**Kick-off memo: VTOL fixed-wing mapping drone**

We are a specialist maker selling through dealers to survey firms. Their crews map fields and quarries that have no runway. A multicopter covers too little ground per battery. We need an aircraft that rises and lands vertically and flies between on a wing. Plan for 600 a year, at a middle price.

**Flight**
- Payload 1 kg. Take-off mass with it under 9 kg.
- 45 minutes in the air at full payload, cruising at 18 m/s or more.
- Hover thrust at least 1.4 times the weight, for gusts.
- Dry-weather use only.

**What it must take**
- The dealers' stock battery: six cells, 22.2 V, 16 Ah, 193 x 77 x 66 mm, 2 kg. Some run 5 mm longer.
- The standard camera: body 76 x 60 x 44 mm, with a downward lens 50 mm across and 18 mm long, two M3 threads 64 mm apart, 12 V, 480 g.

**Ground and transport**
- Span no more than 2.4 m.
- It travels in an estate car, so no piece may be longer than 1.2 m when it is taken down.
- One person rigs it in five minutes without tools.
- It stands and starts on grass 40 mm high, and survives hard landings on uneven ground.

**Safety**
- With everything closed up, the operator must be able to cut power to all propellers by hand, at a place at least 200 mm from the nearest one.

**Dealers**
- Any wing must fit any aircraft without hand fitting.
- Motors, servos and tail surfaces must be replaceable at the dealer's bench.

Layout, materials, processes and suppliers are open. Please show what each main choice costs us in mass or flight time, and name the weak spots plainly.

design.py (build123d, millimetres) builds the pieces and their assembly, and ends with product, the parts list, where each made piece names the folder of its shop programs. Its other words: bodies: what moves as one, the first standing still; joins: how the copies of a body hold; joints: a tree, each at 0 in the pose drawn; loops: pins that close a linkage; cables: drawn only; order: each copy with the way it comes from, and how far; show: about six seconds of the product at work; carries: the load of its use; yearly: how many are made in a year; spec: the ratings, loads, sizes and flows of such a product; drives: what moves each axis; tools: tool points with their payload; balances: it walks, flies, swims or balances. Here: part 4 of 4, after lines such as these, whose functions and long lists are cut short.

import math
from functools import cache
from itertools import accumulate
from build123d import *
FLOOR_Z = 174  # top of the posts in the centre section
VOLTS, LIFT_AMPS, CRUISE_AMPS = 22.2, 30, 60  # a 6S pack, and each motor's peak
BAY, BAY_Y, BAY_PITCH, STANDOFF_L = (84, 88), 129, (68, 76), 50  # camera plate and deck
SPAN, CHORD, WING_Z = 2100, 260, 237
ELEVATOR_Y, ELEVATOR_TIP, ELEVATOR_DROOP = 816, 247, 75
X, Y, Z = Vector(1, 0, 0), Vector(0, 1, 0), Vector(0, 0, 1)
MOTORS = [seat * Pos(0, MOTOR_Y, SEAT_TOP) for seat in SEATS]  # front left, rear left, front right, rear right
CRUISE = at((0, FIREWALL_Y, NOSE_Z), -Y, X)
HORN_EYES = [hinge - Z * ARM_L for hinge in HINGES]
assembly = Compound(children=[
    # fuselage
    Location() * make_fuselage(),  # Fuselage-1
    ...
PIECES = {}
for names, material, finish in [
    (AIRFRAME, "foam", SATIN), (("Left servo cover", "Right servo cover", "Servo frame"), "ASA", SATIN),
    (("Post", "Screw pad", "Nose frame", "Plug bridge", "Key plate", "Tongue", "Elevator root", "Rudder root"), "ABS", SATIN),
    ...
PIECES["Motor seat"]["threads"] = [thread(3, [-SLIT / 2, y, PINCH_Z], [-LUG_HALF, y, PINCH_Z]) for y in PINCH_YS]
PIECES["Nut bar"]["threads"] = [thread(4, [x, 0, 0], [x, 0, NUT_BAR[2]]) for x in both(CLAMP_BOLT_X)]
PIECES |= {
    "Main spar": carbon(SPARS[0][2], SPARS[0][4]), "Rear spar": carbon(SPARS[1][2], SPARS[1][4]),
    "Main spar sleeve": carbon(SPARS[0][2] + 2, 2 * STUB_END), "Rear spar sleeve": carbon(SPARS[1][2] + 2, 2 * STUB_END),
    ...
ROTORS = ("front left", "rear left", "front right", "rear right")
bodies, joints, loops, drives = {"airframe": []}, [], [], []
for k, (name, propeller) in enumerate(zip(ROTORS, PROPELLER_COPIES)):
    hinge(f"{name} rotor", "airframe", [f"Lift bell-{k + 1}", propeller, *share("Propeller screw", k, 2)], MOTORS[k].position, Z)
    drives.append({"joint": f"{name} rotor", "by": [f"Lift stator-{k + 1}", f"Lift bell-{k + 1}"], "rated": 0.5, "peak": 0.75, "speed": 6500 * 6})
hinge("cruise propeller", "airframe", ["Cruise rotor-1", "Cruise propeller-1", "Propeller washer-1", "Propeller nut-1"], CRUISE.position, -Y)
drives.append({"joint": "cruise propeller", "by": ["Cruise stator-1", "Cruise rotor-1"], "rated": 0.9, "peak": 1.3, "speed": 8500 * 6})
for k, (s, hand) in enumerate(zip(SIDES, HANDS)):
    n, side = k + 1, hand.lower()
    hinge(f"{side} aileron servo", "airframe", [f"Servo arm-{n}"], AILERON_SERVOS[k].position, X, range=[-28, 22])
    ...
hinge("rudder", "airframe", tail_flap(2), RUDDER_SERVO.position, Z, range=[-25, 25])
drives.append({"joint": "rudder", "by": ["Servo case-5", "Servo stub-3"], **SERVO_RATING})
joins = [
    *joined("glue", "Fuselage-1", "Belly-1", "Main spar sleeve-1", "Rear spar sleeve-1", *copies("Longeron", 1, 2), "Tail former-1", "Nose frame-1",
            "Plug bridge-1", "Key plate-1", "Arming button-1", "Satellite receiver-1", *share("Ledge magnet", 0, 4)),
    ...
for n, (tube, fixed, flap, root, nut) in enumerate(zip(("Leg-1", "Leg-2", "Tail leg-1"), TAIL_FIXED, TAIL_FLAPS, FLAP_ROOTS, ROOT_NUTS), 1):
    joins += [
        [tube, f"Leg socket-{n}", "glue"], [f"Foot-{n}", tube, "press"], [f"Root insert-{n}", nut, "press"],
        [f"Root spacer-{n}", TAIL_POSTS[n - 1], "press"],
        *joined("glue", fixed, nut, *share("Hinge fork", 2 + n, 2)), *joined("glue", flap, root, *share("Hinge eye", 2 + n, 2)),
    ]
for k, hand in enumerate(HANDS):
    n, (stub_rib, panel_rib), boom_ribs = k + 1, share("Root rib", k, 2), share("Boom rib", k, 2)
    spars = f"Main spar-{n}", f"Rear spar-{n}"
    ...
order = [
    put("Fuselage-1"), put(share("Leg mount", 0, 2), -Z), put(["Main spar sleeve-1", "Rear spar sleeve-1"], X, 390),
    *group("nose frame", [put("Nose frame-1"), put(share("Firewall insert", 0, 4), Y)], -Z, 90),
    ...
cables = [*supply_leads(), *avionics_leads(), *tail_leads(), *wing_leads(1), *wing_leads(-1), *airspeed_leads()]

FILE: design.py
FLAPS = {"left aileron servo": 22, "right aileron servo": -28, "left elevator": ELEVATOR_DROOP + 25, "right elevator": ELEVATOR_DROOP + 25, "rudder": 25}
product = {
    "name": "VTOL fixed-wing drone",
    "yearly": 600,
    "pieces": PIECES, "bodies": bodies, "joins": joins, "joints": joints, "loops": loops, "drives": drives,
    "cables": cables, "order": order,
    "tools": [{"on": "Camera plate-1", "at": [0, BAY_Y, FLOOR_Z], "payload_kg": 1}],
    "balances": True,
    "show": [
        {"move": {"left elevator": ELEVATOR_DROOP, "right elevator": ELEVATOR_DROOP}, "seconds": 1},
        {"move": {f"{name} rotor": turns * 360 for name, turns in zip(ROTORS, (-4, 4, 4, -4))}, "seconds": 2, "steady": True},
        {"move": {"cruise propeller": 720, **FLAPS}, "seconds": 1.2, "steady": True},
        {"move": {"cruise propeller": 1440, "left aileron servo": -28, "right aileron servo": 22, "left elevator": ELEVATOR_DROOP - 25,
                  "right elevator": ELEVATOR_DROOP - 25, "rudder": -25}, "seconds": 1.2, "steady": True},
        {"move": {"cruise propeller": 1800, "left aileron servo": 0, "right aileron servo": 0, "left elevator": ELEVATOR_DROOP,
                  "right elevator": ELEVATOR_DROOP, "rudder": 0}, "seconds": 0.6, "steady": True},
    ],
    "carries": [{"on": ["Camera plate-1"], "newtons": 10}],
    "spec": {
        "size": [SPAN, None, None], "volts": VOLTS,
        "grams": 7100,
        "loads": [{"on": f"Motor seat-{k + 1}", "newtons": 32, "way": Z, "at": MOTORS[k].position} for k in (0, 1)]  # a rotor's full thrust
        + [{"on": "Firewall-1", "newtons": 48, "way": -Y, "at": CRUISE.position}],
    },
}
